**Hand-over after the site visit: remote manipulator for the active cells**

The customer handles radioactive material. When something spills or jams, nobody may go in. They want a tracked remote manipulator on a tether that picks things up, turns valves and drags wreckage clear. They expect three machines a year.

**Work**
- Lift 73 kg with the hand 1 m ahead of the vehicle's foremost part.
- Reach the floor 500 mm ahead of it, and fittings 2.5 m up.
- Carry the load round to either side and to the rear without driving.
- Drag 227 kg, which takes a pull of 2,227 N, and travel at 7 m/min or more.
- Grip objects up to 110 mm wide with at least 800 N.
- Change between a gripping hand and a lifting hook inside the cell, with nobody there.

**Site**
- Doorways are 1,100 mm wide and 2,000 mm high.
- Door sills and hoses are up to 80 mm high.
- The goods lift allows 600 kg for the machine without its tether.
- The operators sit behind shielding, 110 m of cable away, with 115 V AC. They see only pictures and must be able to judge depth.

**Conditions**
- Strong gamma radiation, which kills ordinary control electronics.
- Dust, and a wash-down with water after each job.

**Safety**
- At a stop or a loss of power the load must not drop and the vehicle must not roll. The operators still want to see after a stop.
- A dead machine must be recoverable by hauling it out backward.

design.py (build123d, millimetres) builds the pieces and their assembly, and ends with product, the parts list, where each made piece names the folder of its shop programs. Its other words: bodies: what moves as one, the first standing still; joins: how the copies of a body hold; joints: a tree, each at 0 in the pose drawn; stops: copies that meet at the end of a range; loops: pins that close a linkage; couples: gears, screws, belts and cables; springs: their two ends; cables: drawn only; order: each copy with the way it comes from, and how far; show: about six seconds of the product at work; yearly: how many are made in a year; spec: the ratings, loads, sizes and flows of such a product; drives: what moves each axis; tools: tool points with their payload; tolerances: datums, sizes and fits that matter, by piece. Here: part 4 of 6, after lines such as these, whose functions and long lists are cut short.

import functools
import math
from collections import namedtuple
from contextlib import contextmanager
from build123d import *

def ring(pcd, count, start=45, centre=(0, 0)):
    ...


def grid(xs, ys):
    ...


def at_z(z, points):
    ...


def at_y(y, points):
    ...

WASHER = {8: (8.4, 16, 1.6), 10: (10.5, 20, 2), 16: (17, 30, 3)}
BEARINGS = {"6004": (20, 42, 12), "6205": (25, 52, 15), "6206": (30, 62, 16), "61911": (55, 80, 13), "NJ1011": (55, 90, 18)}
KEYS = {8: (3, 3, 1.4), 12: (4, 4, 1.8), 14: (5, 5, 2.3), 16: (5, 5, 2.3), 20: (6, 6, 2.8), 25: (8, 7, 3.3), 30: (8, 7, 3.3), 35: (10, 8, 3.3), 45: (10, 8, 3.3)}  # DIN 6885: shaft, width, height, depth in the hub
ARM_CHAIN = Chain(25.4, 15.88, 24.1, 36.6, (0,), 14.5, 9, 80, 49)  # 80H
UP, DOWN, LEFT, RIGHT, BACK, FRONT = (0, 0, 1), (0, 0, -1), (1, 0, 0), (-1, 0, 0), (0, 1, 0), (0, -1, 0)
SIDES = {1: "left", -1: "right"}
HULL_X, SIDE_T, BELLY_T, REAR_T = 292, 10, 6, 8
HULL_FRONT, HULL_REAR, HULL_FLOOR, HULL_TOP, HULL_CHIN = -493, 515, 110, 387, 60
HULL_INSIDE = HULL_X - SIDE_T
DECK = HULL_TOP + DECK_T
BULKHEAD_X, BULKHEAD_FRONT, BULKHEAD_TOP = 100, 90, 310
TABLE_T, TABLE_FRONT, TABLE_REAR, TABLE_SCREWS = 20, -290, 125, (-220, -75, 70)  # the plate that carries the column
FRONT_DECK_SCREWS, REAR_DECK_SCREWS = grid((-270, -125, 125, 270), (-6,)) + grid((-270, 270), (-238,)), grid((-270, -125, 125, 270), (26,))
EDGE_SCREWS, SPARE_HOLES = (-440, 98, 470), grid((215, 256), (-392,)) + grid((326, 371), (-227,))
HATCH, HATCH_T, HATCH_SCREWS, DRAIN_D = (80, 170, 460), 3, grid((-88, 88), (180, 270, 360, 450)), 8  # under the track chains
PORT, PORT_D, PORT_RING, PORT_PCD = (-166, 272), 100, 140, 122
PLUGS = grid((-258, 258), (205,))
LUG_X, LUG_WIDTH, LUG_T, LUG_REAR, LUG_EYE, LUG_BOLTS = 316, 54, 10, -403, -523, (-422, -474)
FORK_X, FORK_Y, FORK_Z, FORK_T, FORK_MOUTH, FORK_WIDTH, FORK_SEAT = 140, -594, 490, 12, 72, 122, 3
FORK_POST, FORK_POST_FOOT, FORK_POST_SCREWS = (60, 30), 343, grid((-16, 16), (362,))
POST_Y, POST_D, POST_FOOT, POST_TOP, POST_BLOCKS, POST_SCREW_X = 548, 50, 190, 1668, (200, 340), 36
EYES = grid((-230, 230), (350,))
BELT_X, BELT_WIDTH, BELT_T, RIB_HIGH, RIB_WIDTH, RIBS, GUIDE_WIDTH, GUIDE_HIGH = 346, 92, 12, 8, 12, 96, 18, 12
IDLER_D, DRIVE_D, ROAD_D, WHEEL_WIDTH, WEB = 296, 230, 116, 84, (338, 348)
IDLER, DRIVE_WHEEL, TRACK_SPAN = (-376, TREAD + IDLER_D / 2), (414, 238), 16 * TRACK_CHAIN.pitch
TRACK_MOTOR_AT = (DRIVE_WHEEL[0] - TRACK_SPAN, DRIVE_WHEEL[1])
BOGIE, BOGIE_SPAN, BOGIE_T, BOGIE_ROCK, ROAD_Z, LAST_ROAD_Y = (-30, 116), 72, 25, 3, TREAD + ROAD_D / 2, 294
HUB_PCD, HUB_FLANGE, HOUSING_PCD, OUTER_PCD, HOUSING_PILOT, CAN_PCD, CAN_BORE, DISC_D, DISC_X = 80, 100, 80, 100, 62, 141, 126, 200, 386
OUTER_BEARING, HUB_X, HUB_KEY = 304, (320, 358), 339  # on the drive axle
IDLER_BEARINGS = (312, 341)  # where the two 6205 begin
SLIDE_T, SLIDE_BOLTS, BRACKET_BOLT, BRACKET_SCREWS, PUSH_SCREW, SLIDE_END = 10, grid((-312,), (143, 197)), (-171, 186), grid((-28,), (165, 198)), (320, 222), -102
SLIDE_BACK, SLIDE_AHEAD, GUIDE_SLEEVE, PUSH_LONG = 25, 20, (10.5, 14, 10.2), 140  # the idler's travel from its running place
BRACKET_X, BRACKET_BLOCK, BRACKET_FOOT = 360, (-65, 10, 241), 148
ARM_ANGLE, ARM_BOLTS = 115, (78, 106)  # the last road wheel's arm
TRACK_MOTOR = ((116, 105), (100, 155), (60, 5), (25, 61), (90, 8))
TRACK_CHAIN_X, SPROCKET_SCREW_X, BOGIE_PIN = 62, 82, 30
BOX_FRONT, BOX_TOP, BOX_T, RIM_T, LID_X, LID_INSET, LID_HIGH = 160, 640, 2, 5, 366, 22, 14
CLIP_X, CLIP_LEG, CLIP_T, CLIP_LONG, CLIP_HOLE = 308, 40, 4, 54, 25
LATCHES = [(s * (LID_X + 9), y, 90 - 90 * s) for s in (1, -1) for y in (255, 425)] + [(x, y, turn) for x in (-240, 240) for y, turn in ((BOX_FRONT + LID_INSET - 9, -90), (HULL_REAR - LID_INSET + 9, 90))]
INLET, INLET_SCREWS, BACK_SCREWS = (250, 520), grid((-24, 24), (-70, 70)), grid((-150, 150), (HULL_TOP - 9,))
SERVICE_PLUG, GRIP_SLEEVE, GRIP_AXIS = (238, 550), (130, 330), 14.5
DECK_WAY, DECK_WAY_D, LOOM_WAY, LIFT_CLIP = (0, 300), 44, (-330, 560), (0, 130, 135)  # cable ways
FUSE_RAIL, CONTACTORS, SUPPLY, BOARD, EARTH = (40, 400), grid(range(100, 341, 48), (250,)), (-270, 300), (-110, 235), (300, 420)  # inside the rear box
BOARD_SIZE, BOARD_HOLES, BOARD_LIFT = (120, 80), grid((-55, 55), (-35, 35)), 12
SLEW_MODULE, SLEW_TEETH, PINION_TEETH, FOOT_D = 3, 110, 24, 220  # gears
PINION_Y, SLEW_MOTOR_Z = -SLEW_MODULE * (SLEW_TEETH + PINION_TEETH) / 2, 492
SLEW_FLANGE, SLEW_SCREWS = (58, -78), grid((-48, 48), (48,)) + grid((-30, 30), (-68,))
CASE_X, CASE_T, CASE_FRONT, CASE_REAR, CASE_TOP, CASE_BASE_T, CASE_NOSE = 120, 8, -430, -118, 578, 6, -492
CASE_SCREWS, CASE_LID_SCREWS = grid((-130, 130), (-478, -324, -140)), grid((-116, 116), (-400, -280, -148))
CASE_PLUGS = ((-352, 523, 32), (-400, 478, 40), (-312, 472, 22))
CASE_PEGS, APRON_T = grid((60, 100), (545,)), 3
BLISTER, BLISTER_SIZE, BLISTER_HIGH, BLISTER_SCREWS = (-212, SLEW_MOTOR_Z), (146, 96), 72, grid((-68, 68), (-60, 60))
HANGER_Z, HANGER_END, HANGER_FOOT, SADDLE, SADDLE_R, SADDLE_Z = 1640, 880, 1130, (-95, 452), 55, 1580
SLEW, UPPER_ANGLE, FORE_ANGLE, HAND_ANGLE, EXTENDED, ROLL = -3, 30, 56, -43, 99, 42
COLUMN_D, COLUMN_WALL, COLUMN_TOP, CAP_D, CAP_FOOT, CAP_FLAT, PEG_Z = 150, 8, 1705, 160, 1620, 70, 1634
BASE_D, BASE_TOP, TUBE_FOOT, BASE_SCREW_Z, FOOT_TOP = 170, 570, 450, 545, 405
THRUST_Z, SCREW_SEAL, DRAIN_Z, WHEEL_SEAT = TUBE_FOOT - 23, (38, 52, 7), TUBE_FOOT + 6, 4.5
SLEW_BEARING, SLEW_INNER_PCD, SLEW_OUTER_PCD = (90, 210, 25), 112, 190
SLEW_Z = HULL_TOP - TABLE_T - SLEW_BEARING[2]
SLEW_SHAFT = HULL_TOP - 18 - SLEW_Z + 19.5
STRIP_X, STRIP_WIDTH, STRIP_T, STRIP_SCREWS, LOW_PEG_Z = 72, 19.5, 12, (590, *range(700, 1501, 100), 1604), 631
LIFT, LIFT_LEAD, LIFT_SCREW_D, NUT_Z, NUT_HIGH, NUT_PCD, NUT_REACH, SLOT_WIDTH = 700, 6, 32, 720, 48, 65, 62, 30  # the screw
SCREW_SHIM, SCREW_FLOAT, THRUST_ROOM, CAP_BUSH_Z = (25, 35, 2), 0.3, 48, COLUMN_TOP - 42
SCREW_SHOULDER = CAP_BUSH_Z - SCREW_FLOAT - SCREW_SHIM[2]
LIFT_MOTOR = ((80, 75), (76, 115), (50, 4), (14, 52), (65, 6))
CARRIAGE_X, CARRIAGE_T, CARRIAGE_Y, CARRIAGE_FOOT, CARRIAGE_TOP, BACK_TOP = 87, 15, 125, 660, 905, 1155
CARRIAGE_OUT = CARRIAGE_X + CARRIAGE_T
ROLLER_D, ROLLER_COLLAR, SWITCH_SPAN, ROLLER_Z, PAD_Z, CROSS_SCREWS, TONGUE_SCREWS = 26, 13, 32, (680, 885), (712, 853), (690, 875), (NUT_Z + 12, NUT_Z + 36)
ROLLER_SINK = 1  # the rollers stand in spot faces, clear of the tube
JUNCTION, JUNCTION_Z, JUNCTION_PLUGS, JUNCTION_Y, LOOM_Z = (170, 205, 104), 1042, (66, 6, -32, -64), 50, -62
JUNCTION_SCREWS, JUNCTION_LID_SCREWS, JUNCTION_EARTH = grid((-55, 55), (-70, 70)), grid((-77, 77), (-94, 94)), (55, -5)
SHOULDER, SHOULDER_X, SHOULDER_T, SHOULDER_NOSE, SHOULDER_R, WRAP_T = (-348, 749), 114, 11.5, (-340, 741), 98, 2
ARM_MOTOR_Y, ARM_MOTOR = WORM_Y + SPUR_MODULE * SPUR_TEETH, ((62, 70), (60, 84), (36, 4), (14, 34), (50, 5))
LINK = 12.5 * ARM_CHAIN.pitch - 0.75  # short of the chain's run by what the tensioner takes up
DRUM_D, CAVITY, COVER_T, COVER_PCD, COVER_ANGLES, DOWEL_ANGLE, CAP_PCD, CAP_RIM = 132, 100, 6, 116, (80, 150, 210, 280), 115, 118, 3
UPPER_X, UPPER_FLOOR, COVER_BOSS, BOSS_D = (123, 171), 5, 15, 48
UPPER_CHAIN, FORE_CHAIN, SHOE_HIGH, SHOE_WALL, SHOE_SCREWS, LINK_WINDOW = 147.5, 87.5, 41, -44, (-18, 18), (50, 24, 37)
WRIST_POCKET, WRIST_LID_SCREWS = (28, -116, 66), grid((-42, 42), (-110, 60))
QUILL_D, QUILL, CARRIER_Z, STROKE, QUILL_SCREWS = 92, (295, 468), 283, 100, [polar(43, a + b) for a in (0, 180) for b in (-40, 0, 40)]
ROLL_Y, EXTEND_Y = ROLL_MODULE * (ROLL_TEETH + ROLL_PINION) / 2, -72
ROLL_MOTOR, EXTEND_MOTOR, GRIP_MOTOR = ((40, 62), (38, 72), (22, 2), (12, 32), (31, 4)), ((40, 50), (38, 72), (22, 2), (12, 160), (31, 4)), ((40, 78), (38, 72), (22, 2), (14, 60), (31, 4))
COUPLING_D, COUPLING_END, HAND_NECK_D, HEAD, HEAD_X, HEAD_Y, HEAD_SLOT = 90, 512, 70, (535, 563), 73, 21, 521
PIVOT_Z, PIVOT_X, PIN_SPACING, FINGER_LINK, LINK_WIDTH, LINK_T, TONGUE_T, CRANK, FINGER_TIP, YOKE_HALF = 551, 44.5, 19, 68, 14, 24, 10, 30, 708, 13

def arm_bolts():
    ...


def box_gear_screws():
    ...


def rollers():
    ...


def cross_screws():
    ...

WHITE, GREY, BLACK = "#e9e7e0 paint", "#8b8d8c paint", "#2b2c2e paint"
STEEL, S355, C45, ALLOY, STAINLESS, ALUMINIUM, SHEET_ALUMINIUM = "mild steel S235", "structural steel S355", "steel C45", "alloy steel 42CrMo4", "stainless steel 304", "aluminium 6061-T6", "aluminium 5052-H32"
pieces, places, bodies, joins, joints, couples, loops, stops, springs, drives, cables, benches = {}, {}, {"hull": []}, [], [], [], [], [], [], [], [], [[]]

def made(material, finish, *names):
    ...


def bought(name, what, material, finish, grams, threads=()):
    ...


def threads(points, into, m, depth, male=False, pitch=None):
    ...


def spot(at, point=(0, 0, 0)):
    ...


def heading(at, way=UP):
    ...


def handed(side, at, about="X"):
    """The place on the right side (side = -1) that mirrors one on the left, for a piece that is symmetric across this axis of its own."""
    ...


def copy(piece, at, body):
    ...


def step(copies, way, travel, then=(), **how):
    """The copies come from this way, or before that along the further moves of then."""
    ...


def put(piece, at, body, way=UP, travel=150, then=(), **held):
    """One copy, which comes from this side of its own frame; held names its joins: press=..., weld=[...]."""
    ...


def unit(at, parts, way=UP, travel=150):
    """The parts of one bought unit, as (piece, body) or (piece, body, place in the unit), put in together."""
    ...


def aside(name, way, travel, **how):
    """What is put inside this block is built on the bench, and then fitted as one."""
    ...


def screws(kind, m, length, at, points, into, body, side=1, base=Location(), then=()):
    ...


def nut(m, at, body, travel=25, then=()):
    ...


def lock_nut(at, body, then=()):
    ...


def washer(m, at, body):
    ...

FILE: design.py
def key(d, length, at, body, shaft, then=(), lift=10):
    name = f"Key {KEYS[d][0]}x{length} on {d}"
    bought(name, f"parallel key DIN 6885 A {KEYS[d][0]} x {KEYS[d][1]} x {length}", "steel C45", "steel", round(KEYS[d][0] * KEYS[d][1] * length / 135, 1))
    return put(name, at, body, LEFT, lift, then, press=shaft)


def hardened_pin(name, d, length):
    bought(name, f"hardened dowel pin {d} m6 x {length}, steel, ISO 8734", "hardened steel, 60 HRC", "ground steel", round(d * d * length / 162, 1))


def bearing(size, at, housing, shaft, way=UP, travel=40):
    """Both rings, on the bodies of the housing and of the shaft; gives (outer, inner)."""
    bore, outer, width = BEARINGS[size]
    for part, share in (("outer", 0.6), ("inner", 0.4)):
        if size in ("6004", "6205"):
            pieces[f"Bearing {size} {part}"] = {"bought": f"BEARING {size}"}
        else:
            kind = "cylindrical roller" if size[0] == "N" else "sealed ball"
            bought(f"Bearing {size} {part}", f"{kind} bearing {size}, {bore} x {outer} x {width}", "bearing steel", "steel", round(share * (outer ** 2 - bore ** 2) * width / 230))
    return unit(at, [(f"Bearing {size} outer", housing), (f"Bearing {size} inner", shaft)], way, travel)


def pressed(*pairs):
    joins.extend([a, b, "press"] for a, b in pairs)


def gear_motor(name, what, grams, sizes):
    """Lists the case and the output shaft of a gear motor."""
    pcd, m = sizes[4]
    bought(name, what, "steel and aluminium", "#9a9c9e paint", grams, threads(at_z(0, ring(pcd, 4)), DOWN, m, 2.5 * m))
    bought(name + " shaft", what, "steel C45", "steel", round(sizes[3][0] ** 2 * (sizes[3][1] + 12) / 162))


def joint(name, on, moves, at, way=UP, span=None, kind="hinge", **more):
    joints.append({"name": name, "type": kind, "on": on, "moves": moves, "at": spot(at), "axis": heading(at, way), **({"range": list(span)} if span else {}), **more})


def drive(name, by, rated, peak, speed, **more):
    drives.append({"joint": name, "by": list(by), "rated": rated, "peak": peak, "speed": speed, **more})


FLIP = Rot(180, 0, 0)


FLANK = Location(Plane.YZ)
NOSE = Location(Plane.XZ.offset(-HULL_FRONT))
ANCHOR = Pos(EYES[0][0], HULL_REAR + 26, EYES[0][1]) * Rot(-45, 0, 0)  # the tether's pull goes into the right eye bolt, not into its connector or the post
made(STEEL, WHITE, "Side plate", "Belly", "Rear plate", "Bulkhead", "Box shell", "Box back", "Box rim", "Box lid", "Box clip", "Post", "Hanger tube", "Hanger brace", "Saddle arm", "Saddle", "Hatch cover")
made(STEEL, GREY, "Bogie", "Wheel arm", "Tow lug")
made(S355, GREY, "Left slide", "Right slide", "Tension lug")
made(ALUMINIUM, WHITE, "Front deck", "Rear deck", "Port ring", "Idler wheel", "Drive wheel", "Idler hub", "Blister", "Fork post", "Fork", "Post block")
made(SHEET_ALUMINIUM, WHITE, "Case base", "Case left side", "Case right side", "Case back", "Case apron", "Case lid")
made(ALUMINIUM, GREY, "Left bogie bracket", "Right bogie bracket", "Motor can", "Arm block", "Axle housing", "Outer housing")
made(ALUMINIUM, "aluminium", "Lid latch")
made(C45, "zinc steel", "Idler axle", "Drive axle", "Road axle", "Road disc")
made(C45, "steel", "Idler spacer")
made(C45, WHITE, "Drive hub")
made(STAINLESS, "stainless steel", "Hook coupling", "Hook cheek")
made(S355, "blackened steel", "Hook")
made("FR4", "green", "Camera board")
gear_motor("Track motor", "DC gear motor 90 V 250 W 3.5 A with holding brake, 150:1, 11.6 rpm, 165 N m, and slip clutch at the output set to 180 N m", 11000, TRACK_MOTOR)
bought("Belt", "endless corded rubber track 92 wide, ribbed, with guide rib", "rubber", "black rubber", 5200)
bought("Track chain", "roller chain 10B-2, duplex, 46 pitches", "steel", "grey steel", 1300)
bought("Track sprocket", "sprocket 10B-2, 14 teeth, bore 25, keyway 8, set screw hole M6", "steel C45", "steel", 680, threads([(-23, 0, SPROCKET_SCREW_X)], LEFT, 6, 10.5))
bought("Bogie bush", "sintered bronze bush 16 x 22 x 25", "bronze", "bronze", 30)
bought("Bogie pin", "shoulder screw ISO 7379 16 x 30, M12", "steel", "zinc steel", 95, threads([(0, 0, 0)], DOWN, 12, 18, True))
bought("Port plug", "collared hexagon plug M20 x 1.5", "steel", "zinc steel", 95, threads([(0, 0, 0)], DOWN, 20, 10, True, 1.5))
pieces["Belly"]["threads"] = threads(at_y(HULL_FRONT, PLUGS), BACK, 20, BELLY_T, pitch=1.5)
bought("Earth tag", "ring terminal M6, 2.5 mm2", "copper", "tin", 2)
bought("Port filter", "foam air filter disc 104 x 6", "foam", "black foam", 4)
bought("Eye bolt", "eye bolt DIN 580 M12", "steel", "zinc steel", 170, threads([(0, 0, 0)], DOWN, 12, 20.5, True))
bought("Tether socket", "heavy-duty connector, 46 poles, earth and 2 coaxial contacts, with hood and strain relief", "aluminium", "#c9cacb paint", 1100, threads(at_z(0, INLET_SCREWS), UP, 5, 12))
bought("Toothed washer", "serrated lock washer DIN 6798 A 6.4 x 11 x 0.7", "spring steel", "zinc steel", 0.4)
bought("Thick washer", "thick washer DIN 7349 17 x 40 x 6", "steel", "zinc steel", 48)
bought("Fuse rail", "terminal rail with 34 two-deck terminals, the upper deck fused, 250 V 10 A", "PA6", "#b9b3a0 plastic", 820)
bought("Contactor", "four-pole DC contactor 44 wide, 4 W coil for 24 V, contacts for 110 V DC 10 A", "bakelite", "black plastic", 480)
bought("Power supply", "enclosed power supply 115 V to 24 V, 350 W, fused", "aluminium", "aluminium", 1000)
bought("Lid gasket", "self-adhesive hollow EPDM profile 15 x 14", "EPDM rubber", "black rubber", 180)
bought("Box seal", "self-adhesive EPDM profile 10 x 10", "EPDM rubber", "black rubber", 150)
bought("Deck grommet", "open grommet, bore 36, hole 44, wall 8", "rubber", "black rubber", 12)
bought("Tether grip", "stainless wire mesh pulling grip with hook, for 22 mm cable, working load 6 kN", "stainless steel 304", "stainless steel", 190)
bought("Guide sleeve", "spacer sleeve 10.5 x 14 x 10.2", "steel", "zinc steel", 5)
bought("Panel nut", "lock nut M16 x 1.5, 19 across, 3 high", "brass", "nickel", 2.8, threads([(0, 0, 0)], UP, 16, 3, pitch=1.5))
bought("Cable clip", "self-adhesive cable clip for 7 mm", "PA6", "black plastic", 5)
bought("Board spacer", "nylon spacer 3.2 x 7 x 12", "PA6", "white plastic", 0.4)
bought("Tube plug", "ribbed tube plug 50 x 3", "LDPE", "white plastic", 12)
for *_, size in CASE_PLUGS:
    bought(f"Hole plug {size}", f"rubber hole plug {size}", "rubber", "black rubber", size // 4)


def hull():
    belly = put("Belly", Location(), "hull")
    rear = put("Rear plate", Location(Plane.XZ.offset(-HULL_REAR)), "hull", BACK, weld=belly)
    for x in (BULKHEAD_X, -BULKHEAD_X - SIDE_T):
        put("Bulkhead", Pos(x, 0, 0) * FLANK, "hull", BACK, 300, weld=[belly, rear])
    for x, way in ((HULL_INSIDE, UP), (-HULL_X, DOWN)):
        put("Side plate", Pos(x, 0, 0) * FLANK, "hull", way, weld=[belly, rear])
    put("Port filter", NOSE * Pos(*PORT, -BELLY_T), "hull", press=belly)
    put("Port ring", NOSE * Pos(*PORT), "hull")
    screws("Sunk screw", 4, 10, NOSE, at_z(4, ring(PORT_PCD, 4, 0, PORT)), DOWN, "hull")
    for centre in PLUGS:
        put("Port plug", NOSE * Pos(*centre), "hull")
    for x, z in EYES:
        put("Eye bolt", Pos(x, HULL_REAR, z) * Rot(-90, 0, 0), "hull")
        nut(12, Pos(x, HULL_REAR - REAR_T, z) * Rot(90, 0, 0), "hull", then=[(0, 0, 100)])
    put("Cable clip", Pos(*LIFT_CLIP), "hull", travel=300, glue=belly)
    put("Hatch cover", Pos(0, 0, HULL_FLOOR - HATCH_T), "hull", DOWN, 30)
    screws("Button screw", 6, 10, Location(), at_z(HULL_FLOOR - HATCH_T, HATCH_SCREWS), UP, "hull")


def road_wheel(at, body, carrier, carrier_body):
    rings = [bearing("6004", at * turn, carrier_body, body) for turn in (Location(), FLIP)]
    discs = [put("Road disc", at * turn, body) for turn in (FLIP, Location())]
    axle = put("Road axle", at, body, DOWN, 100, press=discs)
    lock_nut(at * Pos(0, 0, 25), body)
    pressed(*((outer, carrier) for outer, _ in rings), *((inner, axle) for _, inner in rings))
    joint(body, carrier_body, body, at, heading(at.inverse(), LEFT))
    return body, discs[1]

def track(s):
    name = SIDES[s]
    at = lambda centre, x=0, about="Y": handed(s, FLANK * Pos(*centre, x), about)
    fix = lambda kind, m, length, points, into, body="hull": screws(kind, m, length, FLANK, points, into, body, s)
    out = (s, 0, 0)
    driven, idler, output, bogie = f"{name} track", f"{name} idler", f"{name} track motor", f"{name} bogie"
    motor = unit(at(TRACK_MOTOR_AT, BULKHEAD_X + SIDE_T) * FLIP, [("Track motor", "hull"), ("Track motor shaft", output)], DOWN, 280)
    fix("Cap screw", 8, 25, at_z(BULKHEAD_X, ring(TRACK_MOTOR[4][0], 4, 45, TRACK_MOTOR_AT)), UP)
    seats, runners = [], []
    housing = put("Axle housing", inboard := at(DRIVE_WHEEL, BULKHEAD_X) * FLIP, "hull", travel=30)
    fix("Cap screw", 6, 20, at_z(BULKHEAD_X - 12, ring(HOUSING_PCD, 4, 45, DRIVE_WHEEL)), UP)
    seats.append((housing, *bearing("6205", inboard * Pos(0, 0, -3), "hull", driven, travel=30)))
    axle = put("Drive axle", at(DRIVE_WHEEL), driven, travel=330)
    housing = put("Outer housing", at(DRIVE_WHEEL, HULL_X), "hull", travel=110)
    fix("Cap screw", 6, 20, at_z(HULL_X + 12, ring(OUTER_PCD, 4, 45, DRIVE_WHEEL)), DOWN)
    seats.append((housing, *bearing("6206", at(DRIVE_WHEEL, OUTER_BEARING), "hull", driven, travel=100)))
    pressed(*((outer, housing) for housing, outer, _ in seats), *((inner, axle) for *_, inner in seats))
    key(25, 32, at(DRIVE_WHEEL, 68), driven, axle, [(0, 15, 0), (0, 0, 200)])
    key(30, 32, at(DRIVE_WHEEL, HUB_KEY), driven, axle)
    sprockets = [put("Track sprocket", at(centre), body, DOWN, 45, press=shaft) for centre, body, shaft in ((TRACK_MOTOR_AT, output, motor[1]), (DRIVE_WHEEL, driven, axle))]
    for centre, body in ((TRACK_MOTOR_AT, output), (DRIVE_WHEEL, driven)):
        screws("Set screw", 6, 10, at(centre), [(-22.5, 0, SPROCKET_SCREW_X)], LEFT, body, then=[heading(at(centre), (-12, 0, 0)), (0, 0, 200)])
    step([chain := copy("Track chain", at(TRACK_MOTOR_AT, TRACK_CHAIN_X), "hull")], UP, 0, in_place="threaded")
    with aside(f"{name} drive wheel", out, 120):
        wheel = put("Drive wheel", at(DRIVE_WHEEL), driven)
        put("Drive hub", at(DRIVE_WHEEL), driven)
        fix("Cap screw", 8, 20, at_z(HUB_X[1], ring(HUB_PCD, 4, 45, DRIVE_WHEEL)), DOWN, driven)
    put("Thick washer", at(DRIVE_WHEEL, HUB_X[1]), driven, travel=30)
    lock_nut(at(DRIVE_WHEEL, HUB_X[1] + 6), driven)
    with aside(f"{name} slide", out, 100):
        slide = put(f"{name.title()} slide", at((0, 0), HULL_X, "X"), "hull")
        put("Tension lug", handed(s, Location(Plane((HULL_X + SLIDE_T, SLIDE_END - 3, PUSH_SCREW[1]), UP, FRONT)) * Rot(0, 0, 180), "X"), "hull", BACK, weld=slide)
        stub = put("Idler axle", at(IDLER), "hull")
        fix("Sunk screw", 8, 18, at_z(HULL_X, ring(52, 4, 45, IDLER)), UP)
    for centre in SLIDE_BOLTS:  # these two only guide the slide, and stay tight on their sleeves; the nut on the bracket clamps it
        put("Guide sleeve", at(centre, HULL_X), "hull", travel=30)
        washer(10, at(centre, HULL_X + GUIDE_SLEEVE[2]), "hull")
    fix("Hex bolt", 10, 25, at_z(HULL_X + GUIDE_SLEEVE[2] + WASHER[10][2], SLIDE_BOLTS), DOWN)
    with aside(f"{name} idler wheel", out, 120):
        hub = put("Idler hub", at(IDLER), idler)
        rings = [bearing("6205", at(IDLER, IDLER_BEARINGS[0]), idler, "hull", DOWN)]
        put("Idler spacer", at(IDLER), "hull", travel=40)
        rings.append(bearing("6205", at(IDLER, IDLER_BEARINGS[1]), idler, "hull"))
        front = put("Idler wheel", at(IDLER), idler)
        fix("Button screw", 8, 20, at_z(WEB[1], ring(HUB_PCD, 4, 45, IDLER)), DOWN, idler)
    pressed(*((outer, hub) for outer, _ in rings), *((inner, stub) for _, inner in rings))
    washer(16, at(IDLER, 356), "hull")
    lock_nut(at(IDLER, 359), "hull")
    with aside(f"{name} bogie unit", out, 120):
        put(f"{name.title()} bogie bracket", at((0, 0), 0, "X"), "hull")
        rocker = put("Bogie", at(BOGIE, BELT_X, "X"), bogie)
        put("Bogie bush", at(BOGIE, BELT_X - BOGIE_T / 2), bogie, press=rocker)
        put("Bogie pin", at(BOGIE, BELT_X + BOGIE_T / 2 + 0.25 - BOGIE_PIN), "hull")
        joint(bogie, "hull", bogie, at(BOGIE, BELT_X), span=(-BOGIE_ROCK, BOGIE_ROCK), holds_by="load")
        for k, way in enumerate((-1, 1), 1):
            runners.append(road_wheel(at((BOGIE[0] + way * BOGIE_SPAN, ROAD_Z), BELT_X), f"{name} road wheel {k}", rocker, bogie))
        fix("Hex bolt", 12, PUSH_LONG, [(SLIDE_END - 3 + PUSH_LONG, PUSH_SCREW[1], PUSH_SCREW[0])], RIGHT)
        nut(12, Pos(s * PUSH_SCREW[0], BRACKET_BLOCK[0], PUSH_SCREW[1]) * Rot(90, 0, 0), "hull", 45, [(0, 0, 60)])
    fix("Hex bolt", 16, 110, at_z(HULL_INSIDE, [BRACKET_BOLT]), UP)
    washer(16, at(BRACKET_BOLT, BRACKET_X), "hull")
    lock_nut(at(BRACKET_BOLT, BRACKET_X + WASHER[16][2]), "hull")
    fix("Cap screw", 10, 30, at_z(HULL_INSIDE, BRACKET_SCREWS), UP)
    leg = lambda x: handed(s, FLANK * Pos(LAST_ROAD_Y, ROAD_Z, x) * Rot(0, 0, ARM_ANGLE), "Y")
    put("Arm block", leg(0), "hull")
    with aside(f"{name} last wheel", out, 120):
        runners.append(road_wheel(at((LAST_ROAD_Y, ROAD_Z), BELT_X), f"{name} road wheel 3", put("Wheel arm", leg(BELT_X), "hull"), "hull"))
    fix("Cap screw", 10, 80, at_z(BELT_X + BOGIE_T / 2, arm_bolts()), DOWN)
    put("Motor can", at(TRACK_MOTOR_AT), "hull")
    for y, z in ring(CAN_PCD, 4, 45, TRACK_MOTOR_AT):
        screws("Cap screw", 6, 20, FLANK, [(y, z, HULL_INSIDE)], UP, "hull", s, then=[(0, math.copysign(20, y - TRACK_MOTOR_AT[0]), 0), (0, 0, 250)])
    # With the idler slid right back the endless belt has 50 of slack. It is laid into the grooves of drive wheel and road wheels, its rib is run on over the idler's rim, which takes 37,
    # and it is tensioned to 3 kN, at which it grips with 3 kN
    step([belt := copy("Belt", Pos(s * BELT_X, 0, 0) * FLANK, "hull")], UP, 0, in_place="wound")
    for body, centre, x in ((driven, DRIVE_WHEEL, BELT_X), (idler, IDLER, 334), (output, TRACK_MOTOR_AT, BULKHEAD_X)):
        joint(body, "hull", body, at(centre, x), (0, 0, s))
    couples.append({"follows": output, "drive": driven, "between": sprockets, "belt": chain})
    couples.extend({"follows": body, "drive": driven, "between": [rim, wheel], "belt": belt} for body, rim in [(idler, front), *runners])
    drive(driven, motor, 160, 180, 70, brake=True)  # 1.3 kN of pull a side, at 8.8 m/min; the clutch slips at 180, so that a dead machine can be hauled out


def deck():
    level = Pos(0, 0, DECK)
    for name, points, ys, way in (("Front deck", FRONT_DECK_SCREWS, EDGE_SCREWS[:1], FRONT), ("Rear deck", REAR_DECK_SCREWS, EDGE_SCREWS[1:], BACK)):
        put(name, Pos(0, 0, HULL_TOP), "hull", way, 200)
        screws("Sunk screw", 6, 20, level, at_z(0, points), DOWN, "hull")
        screws("Sunk screw", 5, 16, level, at_z(0, grid((SIDE_T / 2 - HULL_X, HULL_X - SIDE_T / 2), ys)), DOWN, "hull")
    put("Deck grommet", level * Pos(*DECK_WAY), "hull", travel=30, snap="Rear deck-1")
    for s in SIDES:
        put("Tow lug", level * Pos(s * LUG_X, 0), "hull")
        for y in LUG_BOLTS:
            washer(8, level * Pos(s * LUG_X, y, LUG_T), "hull")
        screws("Hex bolt", 8, 20, level, at_z(LUG_T + WASHER[8][2], grid((s * LUG_X,), LUG_BOLTS)), DOWN, "hull")


def slew_case():
    spin = Rot(0, 0, 90 + 180 / PINION_TEETH - (SLEW + 90) * SLEW_TEETH / PINION_TEETH)  # brings a gap to the wheel's tooth
    with aside("slew drive", UP, 100):
        slewer = unit(Pos(0, PINION_Y, HULL_TOP), [("Slew motor", "hull"), ("Slew motor shaft", "slew motor", Pos(0, 0, -18) * spin * FLIP)])
        pinion = put("Slew pinion", Pos(0, PINION_Y, SLEW_Z - 20) * spin, "slew motor", DOWN)
        put("End washer", end := Pos(0, PINION_Y, SLEW_Z - 20) * FLIP, "slew motor", travel=20)
        screws("Button screw", 8, 16, end, [(0, 0, 3)], DOWN, "slew motor")
    screws("Cap screw", 8, 25, Pos(0, PINION_Y, HULL_TOP), at_z(10, SLEW_SCREWS), DOWN, "hull")
    joint("slew motor", "hull", "slew motor", Pos(0, PINION_Y, HULL_TOP - 15))
    couples.append({"follows": "slew motor", "drive": "slew", "ratio": -SLEW_TEETH / PINION_TEETH, "between": [pinion, "Slew wheel-1"]})
    drive("slew", slewer, 215, 430, 6)
    with aside("slew case", [[52, 0, 0], [0, 0, 200]], None):
        base = put("Case base", Pos(0, 0, DECK), "hull")
        left = put("Case left side", Pos(CASE_X - CASE_T, 0, 0) * FLANK, "hull", BACK, weld=base)
        right = put("Case right side", Pos(-CASE_X, 0, 0) * FLANK, "hull", BACK, weld=base)
        put("Case back", Location(Plane.XZ.offset(-CASE_REAR)), "hull", DOWN, weld=[base, left, right])
        put("Case apron", Location(), "hull", FRONT, weld=[base, left, right])
        for y, z, d in CASE_PLUGS:
            put(f"Hole plug {d}", FLANK * Pos(y, z, CASE_X), "hull", press=left)
        for x, z in CASE_PEGS:
            put("Peg sleeve", peg := Pos(x, CASE_FRONT - APRON_T, z) * Rot(90, 0, 0), "hull", travel=30)
            screws("Cap screw", 10, 30, peg, [(0, 0, 16)], DOWN, "hull")
            nut(10, peg * Pos(0, 0, -APRON_T) * FLIP, "hull", then=[(0, 0, 80)])
    screws("Cap screw", 5, 12, Pos(0, 0, DECK), at_z(CASE_BASE_T, CASE_SCREWS), DOWN, "hull")
    put("Blister", FLANK * Pos(*BLISTER, CASE_X), "hull")
    screws("Button screw", 5, 12, FLANK * Pos(*BLISTER, CASE_X), at_z(5, BLISTER_SCREWS), DOWN, "hull")
    put("Case lid", Pos(0, 0, CASE_TOP), "hull")
    screws("Button screw", 4, 12, Pos(0, 0, CASE_TOP), at_z(4, CASE_LID_SCREWS), DOWN, "hull")


def rear_box():
    level, back = Pos(0, 0, DECK), Location(Plane.XZ.offset(-HULL_REAR - BOX_T))
    for name, centre in (("Fuse rail", FUSE_RAIL), *(("Contactor", centre) for centre in CONTACTORS), ("Power supply", SUPPLY)):
        put(name, level * Pos(*centre), "hull")
    screws("Cap screw", 5, 10, level, at_z(3, box_gear_screws()), DOWN, "hull")
    for hole in BOARD_HOLES:
        put("Board spacer", level * Pos(*BOARD) * Pos(*hole), "hull")
    put("Camera board", level * Pos(*BOARD, BOARD_LIFT), "hull")
    screws("Cap screw", 3, 20, level * Pos(*BOARD), at_z(BOARD_LIFT + 1.6, BOARD_HOLES), DOWN, "hull")
    put("Earth tag", level * Pos(*EARTH), "hull")
    put("Toothed washer", level * Pos(*EARTH, 1), "hull", travel=20)
    screws("Cap screw", 6, 10, level, [(*EARTH, 1.7)], DOWN, "hull")
    put("Box seal", level, "hull", glue="Rear deck-1")
    clips = [level * Pos(s * CLIP_X, BOX_FRONT) * Rot(0, 0, 180) for s in SIDES]
    with aside("rear box", UP, 300):
        shell = put("Box shell", Location(), "hull")
        wall = put("Box back", back, "hull", DOWN, weld=shell)
        put("Box rim", Pos(0, 0, BOX_TOP - RIM_T), "hull", weld=[shell, wall])
        put("Tether socket", Pos(INLET[0], HULL_REAR + BOX_T, INLET[1]) * Rot(-90, 0, 180), "hull")
        screws("Cap screw", 5, 10, back * Pos(*INLET), at_z(BOX_T, INLET_SCREWS), DOWN, "hull")
        put("Box grommet", Pos(LOOM_WAY[0], HULL_REAR + BOX_T, LOOM_WAY[1]) * Rot(-90, 0, 0), "hull", snap=wall)
        put("Round plug", outlet := Pos(SERVICE_PLUG[0], BOX_FRONT, SERVICE_PLUG[1]) * Rot(90, 0, 0), "hull", travel=30)
        put("Panel nut", outlet * Pos(0, 0, -BOX_T) * FLIP, "hull", travel=20, then=[(0, 0, -200)])
        for at in clips:
            put("Box clip", at, "hull", BACK)
            screws("Button screw", 6, 14, at, [(0, CLIP_T, CLIP_HOLE)], FRONT, "hull")
            nut(6, at * Pos(0, -BOX_T, CLIP_HOLE) * Rot(90, 0, 0), "hull", 100)
    for at in clips:
        screws("Cap screw", 6, 12, at, [(0, CLIP_HOLE, CLIP_T)], DOWN, "hull")
    screws("Button screw", 6, 10, back, at_z(0, BACK_SCREWS), UP, "hull")
    with aside("box lid", UP, 150):
        lid = put("Box lid", Pos(0, 0, BOX_TOP), "hull")
        put("Lid gasket", Pos(0, 0, BOX_TOP), "hull", DOWN, 30, glue=lid)
    for x, y, turn in LATCHES:
        put("Lid latch", Pos(x, y, BOX_TOP) * Rot(0, 0, turn), "hull", travel=30)
    screws("Button screw", 5, 25, Pos(0, 0, BOX_TOP), [(x, y, LID_HIGH + 4) for x, y, _ in LATCHES], DOWN, "hull")


def forks():
    for s in SIDES:
        put("Fork post", NOSE * Pos(s * FORK_X, 0), "hull")
        screws("Cap screw", 6, 30, NOSE * Pos(s * FORK_X, 0), at_z(FORK_POST[1] - 6, FORK_POST_SCREWS), DOWN, "hull")
        fork = put("Fork", at := Pos(s * FORK_X, FORK_Y, FORK_Z), "hull")
        screws("Cap screw", 6, 22, at, [(x, HULL_FRONT - FORK_Y - FORK_POST[1] / 2, FORK_T) for x in (-16, 16)], DOWN, "hull")
        if s > 0:
            top = at * Pos(0, 0, FORK_T - FORK_SEAT)
            blade = top * Pos(0, 0, -62) * FLANK
            with aside("hook hand", [[0, 0, FORK_SEAT + 0.5], [0, -120, 0]], None):
                put("Hook", blade, "hull")
                for place in (blade, blade * Rot(0, 180, 0)):
                    put("Hook cheek", place * Pos(0, 0, 7.5), "hull")
                    screws("Button screw", 6, 14, place, [(0, y, 15.5) for y in (-45, -90)], DOWN, "hull")
                put("Hook coupling", top * FLIP * Pos(0, 0, -COUPLING_END), "hull", DOWN, rests=fork)
                screws("Cap screw", 10, 40, top, [(0, 0, -42)], DOWN, "hull", then=[(0, 0, 80)])


def tether_post():
    foot = Pos(0, POST_Y, 0)
    for z in POST_BLOCKS:
        put("Post block", foot * Pos(0, 0, z), "hull", BACK)
        screws("Cap screw", 8, 80, foot, [(x, 38, z + 15) for x in (-POST_SCREW_X, POST_SCREW_X)], FRONT, "hull")
    with aside("tether post", UP, 250):
        post = put("Post", foot, "hull")
        arm = put("Saddle arm", foot * Pos(0, 0, SADDLE_Z), "hull", FRONT, weld=post)
        put("Saddle", Pos(*SADDLE, SADDLE_Z + 6), "hull", weld=arm)
        brace = put("Hanger brace", FLANK, "hull", LEFT, weld=post)
        tube = put("Hanger tube", Pos(0, POST_Y + POST_D / 2, HANGER_Z) * Rot(-90, 0, 0), "hull", weld=brace)
        for end in (Pos(0, 0, POST_TOP), Pos(0, 0, POST_FOOT) * FLIP):
            put("Tube plug", foot * end, "hull", press=post)
        put("Tube plug", Pos(0, HANGER_END, HANGER_Z) * Rot(-90, 0, 0), "hull", press=tube)
    screws("Set screw", 8, 12, foot, [(0, POST_D / 2 + 12, z + 15) for z in POST_BLOCKS], FRONT, "hull")
    put("Tether grip", ANCHOR, "hull", FRONT, 2, [(-60, 0, 0)], linked="Eye bolt-1")


TURRET = Rot(0, 0, SLEW)
made(ALUMINIUM, WHITE, "Left carriage side", "Right carriage side", "Carriage front", "Carriage back", "Left shoulder side", "Right shoulder side", "Junction box", "Junction lid")
made(SHEET_ALUMINIUM, WHITE, "Shoulder wrap")
made(STAINLESS, "stainless steel", "Shoulder shim")
made(ALUMINIUM, "aluminium", "Turntable", "Nut carrier", "Nut tongue", "Column cap", "Foot ring")
made(ALUMINIUM, "polished aluminium", "Column base")
made(STAINLESS, "polished stainless steel", "Column tube")
made("stainless steel 420", "polished stainless steel", "Guide strip")  # hardened: each roller bears on it with 4.5 kN
made(ALLOY, "blackened steel", "Upper worm plate", "Lower worm plate")  # they take the worms' thrust, up to 11 kN each
made(C45, "blackened steel", "Slew wheel", "Slew pinion", "Spur gear")
bought("Guide pad", "set screw M12 x 30 with brass pad", "steel", "blackened steel", 19, threads([(0, 0, 2)], UP, 12, 28, True))
WORM_SET = "worm reducer set, module 3, 45:1, 850 N m at 1 rpm, self-locking: ground worm with key seat, aluminium bronze wheel on a friction torque limiter with hexagon bore"
bought("Worm", WORM_SET, "alloy steel 42CrMo4", "steel", 620)
bought("Worm wheel", WORM_SET, "bronze", "bronze", 3500)
bought("Worm shim", "shim ring DIN 988 28 x 40 x 0.5, chosen in steps of 0.05 for 0.02 to 0.07 of end float", "spring steel", "steel", 2.5)
bought("Taper bearing outer", "taper roller bearing 30203, 17 x 40 x 13.25", "bearing steel 100Cr6", "ground steel", 25)
bought("Taper bearing inner", pieces["Taper bearing outer"]["bought"], "bearing steel 100Cr6 ring and rollers, pressed steel cage", "ground steel", 50)
hardened_pin("Plate dowel", 8, 20)
pieces["Cover dowel"] = {"bought": "ISO2338 8x16"}
SLEW_RING, SLEW_DRIVE, LIFT_SET = "sealed slewing ring with crossed rollers, 90 x 210 x 25, outer ring tapped M8", "DC worm gear motor 90 V 60 W 0.9 A with slip clutch and geared limit switch of three cams, 4.6 rpm, 50 N m, self-locking", "stainless lead screw Tr 32 x 6 with bronze flange nut, ends machined, self-locking"
bought("Slew bearing outer", SLEW_RING, "bearing steel", "steel", 2900, threads(at_z(SLEW_BEARING[2], ring(SLEW_OUTER_PCD, 8, 22.5)), DOWN, 8, SLEW_BEARING[2]))
bought("Slew bearing inner", SLEW_RING, "bearing steel", "steel", 2000)
bought("Slew motor", SLEW_DRIVE, "steel and aluminium", "#9a9c9e paint", 5100)
bought("Slew motor shaft", SLEW_DRIVE, "steel C45", "steel", 150, threads([(0, 0, SLEW_SHAFT)], DOWN, 8, 16))
gear_motor("Lift motor", "DC gear motor 90 V 150 W 2.1 A, 18:1, 100 rpm, 12 N m", 4200, LIFT_MOTOR)
gear_motor("Arm motor", "DC planetary gear motor 90 V 220 W 2.9 A, rare-earth magnets, 5000 rpm, short-time duty, 132:1 at 75 %, 38 rpm, 41 N m, 56 N m to start", 2700, ARM_MOTOR)
bought("Lift screw", LIFT_SET, "stainless steel 304", "stainless steel", 6900)
bought("Lift nut", LIFT_SET, "bronze", "bronze", 800)
bought("Thrust bearing", "thrust ball bearing 51205, 25 x 47 x 15", "bearing steel", "steel", 110)
bought("Screw bush", "sintered bronze bush 25 x 32 x 30", "bronze", "bronze", 65)
bought("Screw shim", "shim rings DIN 988 25 x 35, about 2 thick in all, chosen in steps of 0.1 for 0.2 to 0.4 of end float", "spring steel", "steel", 7.4)
bought("Screw seal", "rotary shaft seal DIN 3760 38 x 52 x 7", "rubber NBR", "black rubber", 14)
bought("Cam follower", "full-complement cam follower KRVE 26, eccentric collar 13, stud M10 x 1", "bearing steel", "steel", 64, threads([(0, 0, 11)], UP, 10, 12, True, 1))
pieces["Stud nut"] = {"bought": "ISO4035 M10x1"}
bought("Peg sleeve", "spacer sleeve 10.5 x 16 x 16", "steel", "zinc steel", 14)
bought("Limit switch", "sealed plunger limit switch 125 V DC 5 A with bypass diode, holes 32 apart", "PA6", "black plastic", 25)
bought("Terminal strip", "terminal strip, 2 x 18 poles in two decks, 250 V 10 A", "PA6", "#b9b3a0 plastic", 140)
bought("Round plug", "circular connector, receptacle M16 x 1.5 with keyed cable plug, 250 V 8 A", "aluminium", "aluminium", 40, threads([(0, 0, 0)], DOWN, 16, 6, True, 1.5))
bought("Loom grommet", "gripping grommet, cable 22, hole 32, wall 3", "rubber", "black rubber", 6)
bought("Box grommet", "gripping grommet, cable 22, hole 32, wall 2", "rubber", "black rubber", 6)
bought("Shoulder grommet", "gripping grommet, cable 10, hole 18, wall 2", "rubber", "black rubber", 2)
BACKS = TURRET * Pos(0, CARRIAGE_Y, 0) * Rot(-90, 0, 180)  # the carriage's rear face: x to the right, y up, z rearward


def column():
    table = Pos(0, 0, HULL_TOP - TABLE_T)
    with aside("turntable", UP, 300):
        put("Turntable", table, "hull")
        unit(Pos(0, 0, SLEW_Z), [("Slew bearing outer", "hull"), ("Slew bearing inner", "column", TURRET)], DOWN)
        put("Foot ring", Location(), "hull")
        screws("Cap screw", 8, 50, Location(), at_z(FOOT_TOP - 8.5, ring(SLEW_OUTER_PCD, 8, 22.5)), DOWN, "hull")
        with aside("column base", UP, 100):
            base = put("Column base", TURRET, "column")
            put("Screw bush", TURRET * Pos(0, 0, SLEW_Z + 4), "column", DOWN, press=base)
            put("Thrust bearing", TURRET * Pos(0, 0, THRUST_Z), "column")
            put("Screw seal", TURRET * Pos(0, 0, TUBE_FOOT - SCREW_SEAL[2]), "column", press=base)
        with aside("slew wheel", DOWN, 100):
            put("Slew wheel", face := TURRET * Pos(0, 0, SLEW_Z - 20), "column")
            lifter = unit(face, [("Lift motor", "column"), ("Lift motor shaft", "lift screw")], DOWN)
            screws("Cap screw", 6, 20, face, at_z(13.5 - WHEEL_SEAT, ring(LIFT_MOTOR[4][0], 4)), DOWN, "column")
        screws("Cap screw", 8, 60, face, at_z(0, ring(SLEW_INNER_PCD, 8, 22.5)), UP, "column")
    for s in SIDES:
        screws("Cap screw", 8, 25, FLANK, at_z(HULL_X, grid(TABLE_SCREWS, (HULL_TOP - TABLE_T / 2,))), DOWN, "hull", s)
    # The carriage must first clear the rear box. Beyond 120 each way, where the third cam lights a warning, the operator folds the arm to pass the post
    # and to keep the rated load within 0.9 m of the column: at full reach it would tip the machine over its last road wheels.
    joint("slew", "hull", "column", Pos(0, 0, SLEW_Z + 12), span=(-185, 185), after={"lift": 60})
    return lifter


def mast(lifter):
    put("Column tube", TURRET, "column", travel=200)
    for x, y in ring(BASE_D, 4):
        screws("Sunk screw", 6, 16, TURRET, [(x, y, BASE_SCREW_Z)], (-x, -y, 0), "column")
    with aside("lift screw", UP, 1300):
        screw, lift_nut = unit(TURRET, [("Lift screw", "lift screw"), ("Lift nut", "carriage", Pos(0, 0, NUT_Z))])
        put("Nut carrier", TURRET * Pos(0, 0, NUT_Z), "carriage", travel=1050)
        screws("Cap screw", 6, 22, TURRET, at_z(NUT_Z - 12, ring(NUT_PCD, 4)), UP, "carriage")
    put("Screw shim", TURRET * Pos(0, 0, SCREW_SHOULDER), "lift screw", travel=40)
    with aside("cap", UP, 100):
        cap = put("Column cap", TURRET, "column")
        put("Screw bush", TURRET * Pos(0, 0, CAP_BUSH_Z), "column", DOWN, press=cap)
    for s in SIDES:
        strip = TURRET * Location(Plane((s * STRIP_X, 0, 0), UP, (s, 0, 0)))
        put("Guide strip", strip, "column")
        screws("Sunk screw", 6, 20, strip, [(z, 0, STRIP_T) for z in STRIP_SCREWS[:-1]], DOWN, "column")
        screws("Sunk screw", 6, 30, strip, [(STRIP_SCREWS[-1], 0, STRIP_T)], DOWN, "column")
        for z, x, length in ((PEG_Z, CAP_D / 2 - 1 - STRIP_X, 35), (LOW_PEG_Z, STRIP_T, 25)):
            put("Peg sleeve", strip * Pos(z, 0, x), "column")
            screws("Cap screw", 10, length, strip, [(z, 0, x + 16)], DOWN, "column")
    put("Nut tongue", BACKS * Pos(0, 0, NUT_REACH - CARRIAGE_Y), "carriage")
    put("Carriage back", BACKS * Pos(0, 0, -CARRIAGE_T), "carriage")
    screws("Cap screw", 10, 80, BACKS, [(0, z, 0) for z in TONGUE_SCREWS], DOWN, "carriage")
    for s, name in SIDES.items():
        at = lambda *point: TURRET * handed(s, FLANK * Pos(*point))
        with aside(f"{name} carriage side", heading(TURRET, (s, 0, 0)), 100):
            put(f"{name.title()} carriage side", at(0, 0, CARRIAGE_X), "carriage")
            for y, z in rollers():
                put("Cam follower", at(y, z, CARRIAGE_X + ROLLER_SINK), "carriage", DOWN, 30)
                put("Stud nut", at(y, z, CARRIAGE_OUT), "carriage", travel=20)
            for z in PAD_Z:
                put("Guide pad", at(0, z, STRIP_X + STRIP_T + 0.1), "carriage", travel=30)
                nut(12, at(0, z, CARRIAGE_OUT), "carriage")
            if s > 0:
                for z, turn in ((CARRIAGE_TOP, 0), (CARRIAGE_FOOT, 180)):
                    put("Limit switch", edge := TURRET * Pos(CARRIAGE_X + CARRIAGE_T / 2, 0, z) * Rot(0, 0, 90) * Rot(turn, 0, 0), "carriage")
                    screws("Cap screw", 4, 10, edge, [(way * SWITCH_SPAN / 2, 0, 4) for way in (-1, 1)], DOWN, "carriage")
        screws("Sunk screw", 6, 25, FLANK, at_z(CARRIAGE_OUT, cross_screws()[2:]), DOWN, "carriage", s, TURRET)
    put("Carriage front", BACKS * Pos(0, 0, -2 * CARRIAGE_Y), "carriage", DOWN)
    for s in SIDES:
        screws("Sunk screw", 6, 25, FLANK, at_z(CARRIAGE_OUT, cross_screws()[:2]), DOWN, "carriage", s, TURRET)
    box = BACKS * Pos(0, JUNCTION_Z, 0)
    put("Junction box", box, "carriage", travel=120)
    screws("Cap screw", 6, 16, box, at_z(6, JUNCTION_SCREWS), DOWN, "carriage")
    put("Earth tag", box * Pos(*JUNCTION_EARTH, 6), "carriage", travel=120)
    put("Toothed washer", box * Pos(*JUNCTION_EARTH, 7), "carriage", travel=120)
    screws("Cap screw", 6, 16, box, [(*JUNCTION_EARTH, 7.7)], DOWN, "carriage")
    put("Terminal strip", box * Pos(0, 0, 6), "carriage", travel=120)
    screws("Cap screw", 4, 8, box, [(0, y, 10) for y in (-45, 45)], DOWN, "carriage")
    for s in SIDES:
        for y in JUNCTION_PLUGS:
            put("Round plug", box * Pos(s * JUNCTION[0] / 2, y, JUNCTION_Y) * Rot(0, s * 90, 0), "carriage", travel=30)
    lid = put("Junction lid", box * Pos(0, 0, JUNCTION[2]), "carriage", travel=30)
    screws("Button screw", 4, 10, box, at_z(JUNCTION[2] + 3, JUNCTION_LID_SCREWS), DOWN, "carriage")
    put("Loom grommet", box * Pos(0, LOOM_Z, JUNCTION[2] + 3), "carriage", travel=30, snap=lid)
    joint("lift", "column", "carriage", TURRET * Pos(0, 0, NUT_Z), span=(0, LIFT), kind="slide")
    joint("lift screw", "column", "lift screw", Pos(0, 0, SLEW_Z + 20))
    couples.append({"follows": "lift screw", "drive": "lift", "ratio": -360 / LIFT_LEAD, "between": [screw, lift_nut], "unit": True})
    drive("lift", lifter, 4000, 8000, 10)


PIVOT = TURRET * Location(Plane((0, *SHOULDER), FRONT, LEFT))  # x forward, y down, z to the left
UPPER = PIVOT * Rot(0, 0, -UPPER_ANGLE)
FORE = UPPER * Pos(LINK, 0) * Rot(0, 0, UPPER_ANGLE - FORE_ANGLE)
ELBOW = UPPER * Pos(LINK, 0) * Rot(0, 0, 180)  # on the upper arm, with x back toward the shoulder
PITCHED = FORE * Pos(LINK, 0) * Rot(0, 0, FORE_ANGLE - HAND_ANGLE)
WRIST = PITCHED * Location(Plane((0, 0, 0), UP, LEFT))
SLID = WRIST * Pos(0, 0, EXTENDED)
HAND = SLID * Rot(0, 0, ROLL)
# How far each chain's first sprocket has turned; with an odd number of teeth, the far sprocket and one that is turned over stand half a tooth on
HALF_TOOTH = 180 / ARM_CHAIN.teeth
ELBOW_PHASE, WRIST_PHASE, RELAY_PHASE = (turn % (2 * HALF_TOOTH) for turn in (UPPER_ANGLE - FORE_ANGLE + HALF_TOOTH, FORE_ANGLE - HAND_ANGLE, UPPER_ANGLE - HAND_ANGLE + HALF_TOOTH))
made(ALUMINIUM, WHITE, "Upper arm bar", "Left forearm bar", "Right forearm bar", "Forearm cover", "Pivot cap", "Seal ring", "Elbow spacer", "Wrist body", "Wrist lid", "Motor hood", "Wrist flange", "Wrist barrel", "Barrel rib")
made(ALUMINIUM, "aluminium", "Quill carrier")
made("aluminium 7075-T6", WHITE, "Upper arm cover")
made(STAINLESS, "polished stainless steel", "Quill")
made(ALLOY, "steel", "Pivot shaft", "Wheel hub", "Chain sleeve", "Double sprocket", "Wrist sprocket", "Wrist trunnion", "Roll gear", "Roll pinion", "Grip rod", "Grip stem")
made(STAINLESS, "stainless steel", "Spindle", "Release collar", "Crosshead", "Crank link", "Guide link", "Finger")
made("phosphor bronze", "bronze", "Quill liner", "Grip yoke")
made("acetal (POM)", "white plastic", "Chain tensioner")
pieces["Grip rod"]["threads"] = threads([(0, 0, CARRIER_Z + GRIP_MOTOR[3][1])], DOWN, 8, 13, True)
pieces["Wrist body"]["threads"] = threads([(0, 0, WRIST_POCKET[2])], UP, 16, 38, pitch=1.5)
for chain_name in ("Elbow chain", "Relay chain", "Wrist chain"):
    bought(chain_name, "heavy roller chain 80H, 34 pitches with connecting link, breaking load 85 kN or more, allowable load 20.6 kN", "steel", "grey steel", 2840)  # 17 kN hold the rated load, 20 lift it
bought("Sleeve bush", "PTFE-lined wrapped bronze bush 35 x 39 x 20", "bronze", "bronze", 40)
bought("Wrist bush", "PTFE-lined flanged bush 55 x 60 x 10, flange 70", "bronze", "bronze", 50)
bought("Thrust washer", "shim ring DIN 988 35 x 45 x 1", "spring steel", "steel", 5)
bought("Window plug", "oval rubber plug 50 x 24", "rubber", "black rubber", 7)
bought("Slot liner", "oval edge liner for a slot 24 x 10", "rubber", "black rubber", 0.7)
bought("Pivot seal", "O-ring 90 x 4", "rubber NBR", "black rubber", 4)
bought("Quill wiper", "rod wiper 92 x 102 x 7", "rubber NBR", "black rubber", 12)
bought("Spring seat", "support ring 55 x 72 x 2", "spring steel", "steel", 26)
bought("Collar spring", "crest-to-crest wave spring 63 x 72, free length 16, solid length 3, 6 N/mm", "stainless spring steel 301", "stainless steel", 30)
gear_motor("Roll motor", "DC planetary gear motor 90 V 60 W 0.9 A with brake, rare-earth magnets, 7000 rpm, 360:1, 19.5 rpm, 18 N m", 900, ROLL_MOTOR)
EXTEND_SET, GRIP_UNIT = "DC gear motor 90 V 60 W 0.9 A, 70:1, with thrust bearing, slip clutch set to 3 kN, lead screw Tr 12 x 3 and screw-in bronze nut, self-locking, 2.5 kN, 5 mm/s", "inline electric actuator 90 V 60 W 0.9 A with force clutch and swivel ram, stroke 30, 4 kN, 2 mm/s"
for case_name, what, sizes, grams in (("Extension motor", EXTEND_SET, EXTEND_MOTOR, 780), ("Grip actuator", GRIP_UNIT, GRIP_MOTOR, 1000)):
    bought(case_name, what, "steel and aluminium", "#9a9c9e paint", grams, threads(at_z(0, ring(sizes[4][0], 4)), DOWN, 4, 10))
bought("Extension screw", EXTEND_SET, "steel C45", "steel", 140)
bought("Extension nut", EXTEND_SET, "bronze", "bronze", 60, threads([(0, 0, 0)], UP, 20, QUILL[0] - CARRIER_Z, True, 1.5))
pieces["Quill carrier"]["threads"] = threads([(0, EXTEND_Y, CARRIER_Z)], UP, 20, QUILL[0] - CARRIER_Z, pitch=1.5)
bought("Grip ram", GRIP_UNIT, "steel C45", "steel", 70, threads([(0, 0, GRIP_MOTOR[3][1])], DOWN, 8, 16))
hardened_pin("Head pin", 6, 40)

hardened_pin("Finger pin", 6, LINK_T)
hardened_pin("Yoke pin", 4, LINK_T)
pieces["Lock pin"], pieces["Key pin"] = {"bought": "ISO2338 6x16"}, {"bought": "ISO2338 4x18"}


# The chains carry each link's torque past the joints before it, so each drive takes only its own link's share of the load. With 73 kg on the level arm, fully out,
# the wheels of shoulder, elbow and wrist need about 470, 400 and 735 N m to lift, friction included. A motor gives 750 running and 850 from rest.
# The torque limiter in each wheel lies behind the self-locking worm, so it also slips when the lift or the tracks load the hand: it guards chains, keys and worm.
ARM_TORQUES = {"shoulder": (650, 650), "elbow": (650, 650), "wrist pitch": (750, 850)}  # rated, and what the limiter is set to


def bushed(piece, at, body, ends, name, way):
    """A sleeve with a bush pressed into each end."""
    with aside(name, heading(at, way), 160):
        sleeve = put(piece, at, body)
        put("Sleeve bush", at * Pos(0, 0, ends[0]), body, DOWN, 30, press=sleeve)
        put("Sleeve bush", at * Pos(0, 0, ends[1] - 20), body, UP, 30, press=sleeve)
    return sleeve


def seal_ring(at, body):
    put("Seal ring", at * Pos(0, 0, SHOULDER_X), body, travel=90)
    screws("Cap screw", 4, 8, at, at_z(UPPER_X[0] - 4.5, ring(CAP_PCD, 3, 60)), DOWN, body)
    put("Pivot seal", at * Pos(0, 0, UPPER_X[0] - 1.65), body, travel=90)


def pivot_cap(at, z, body, length=8):
    put("Pivot cap", at * Pos(0, 0, z), body, travel=30)
    screws("Button screw", 4, length, at, at_z(z + CAP_RIM, ring(CAP_PCD, 3, 60)), DOWN, body)


def tensioner(at, floor, chain, body):
    put("Chain tensioner", at * Pos(0, 0, floor), body, travel=60)
    screws("Set screw", 8, 20, at, [(LINK / 2 + x, SHOE_WALL + 3.5 - 20, chain) for x in SHOE_SCREWS], BACK, body)


def window_plug(at, face, body, bar):
    put("Window plug", at * Pos(LINK / 2, LINK_WINDOW[2], face), body, DOWN, 6, press=bar)


def lined_shaft(at):
    shaft = put("Pivot shaft", at, "upper arm")
    put("Slot liner", at, "upper arm", LEFT, 20, press=shaft)
    return shaft
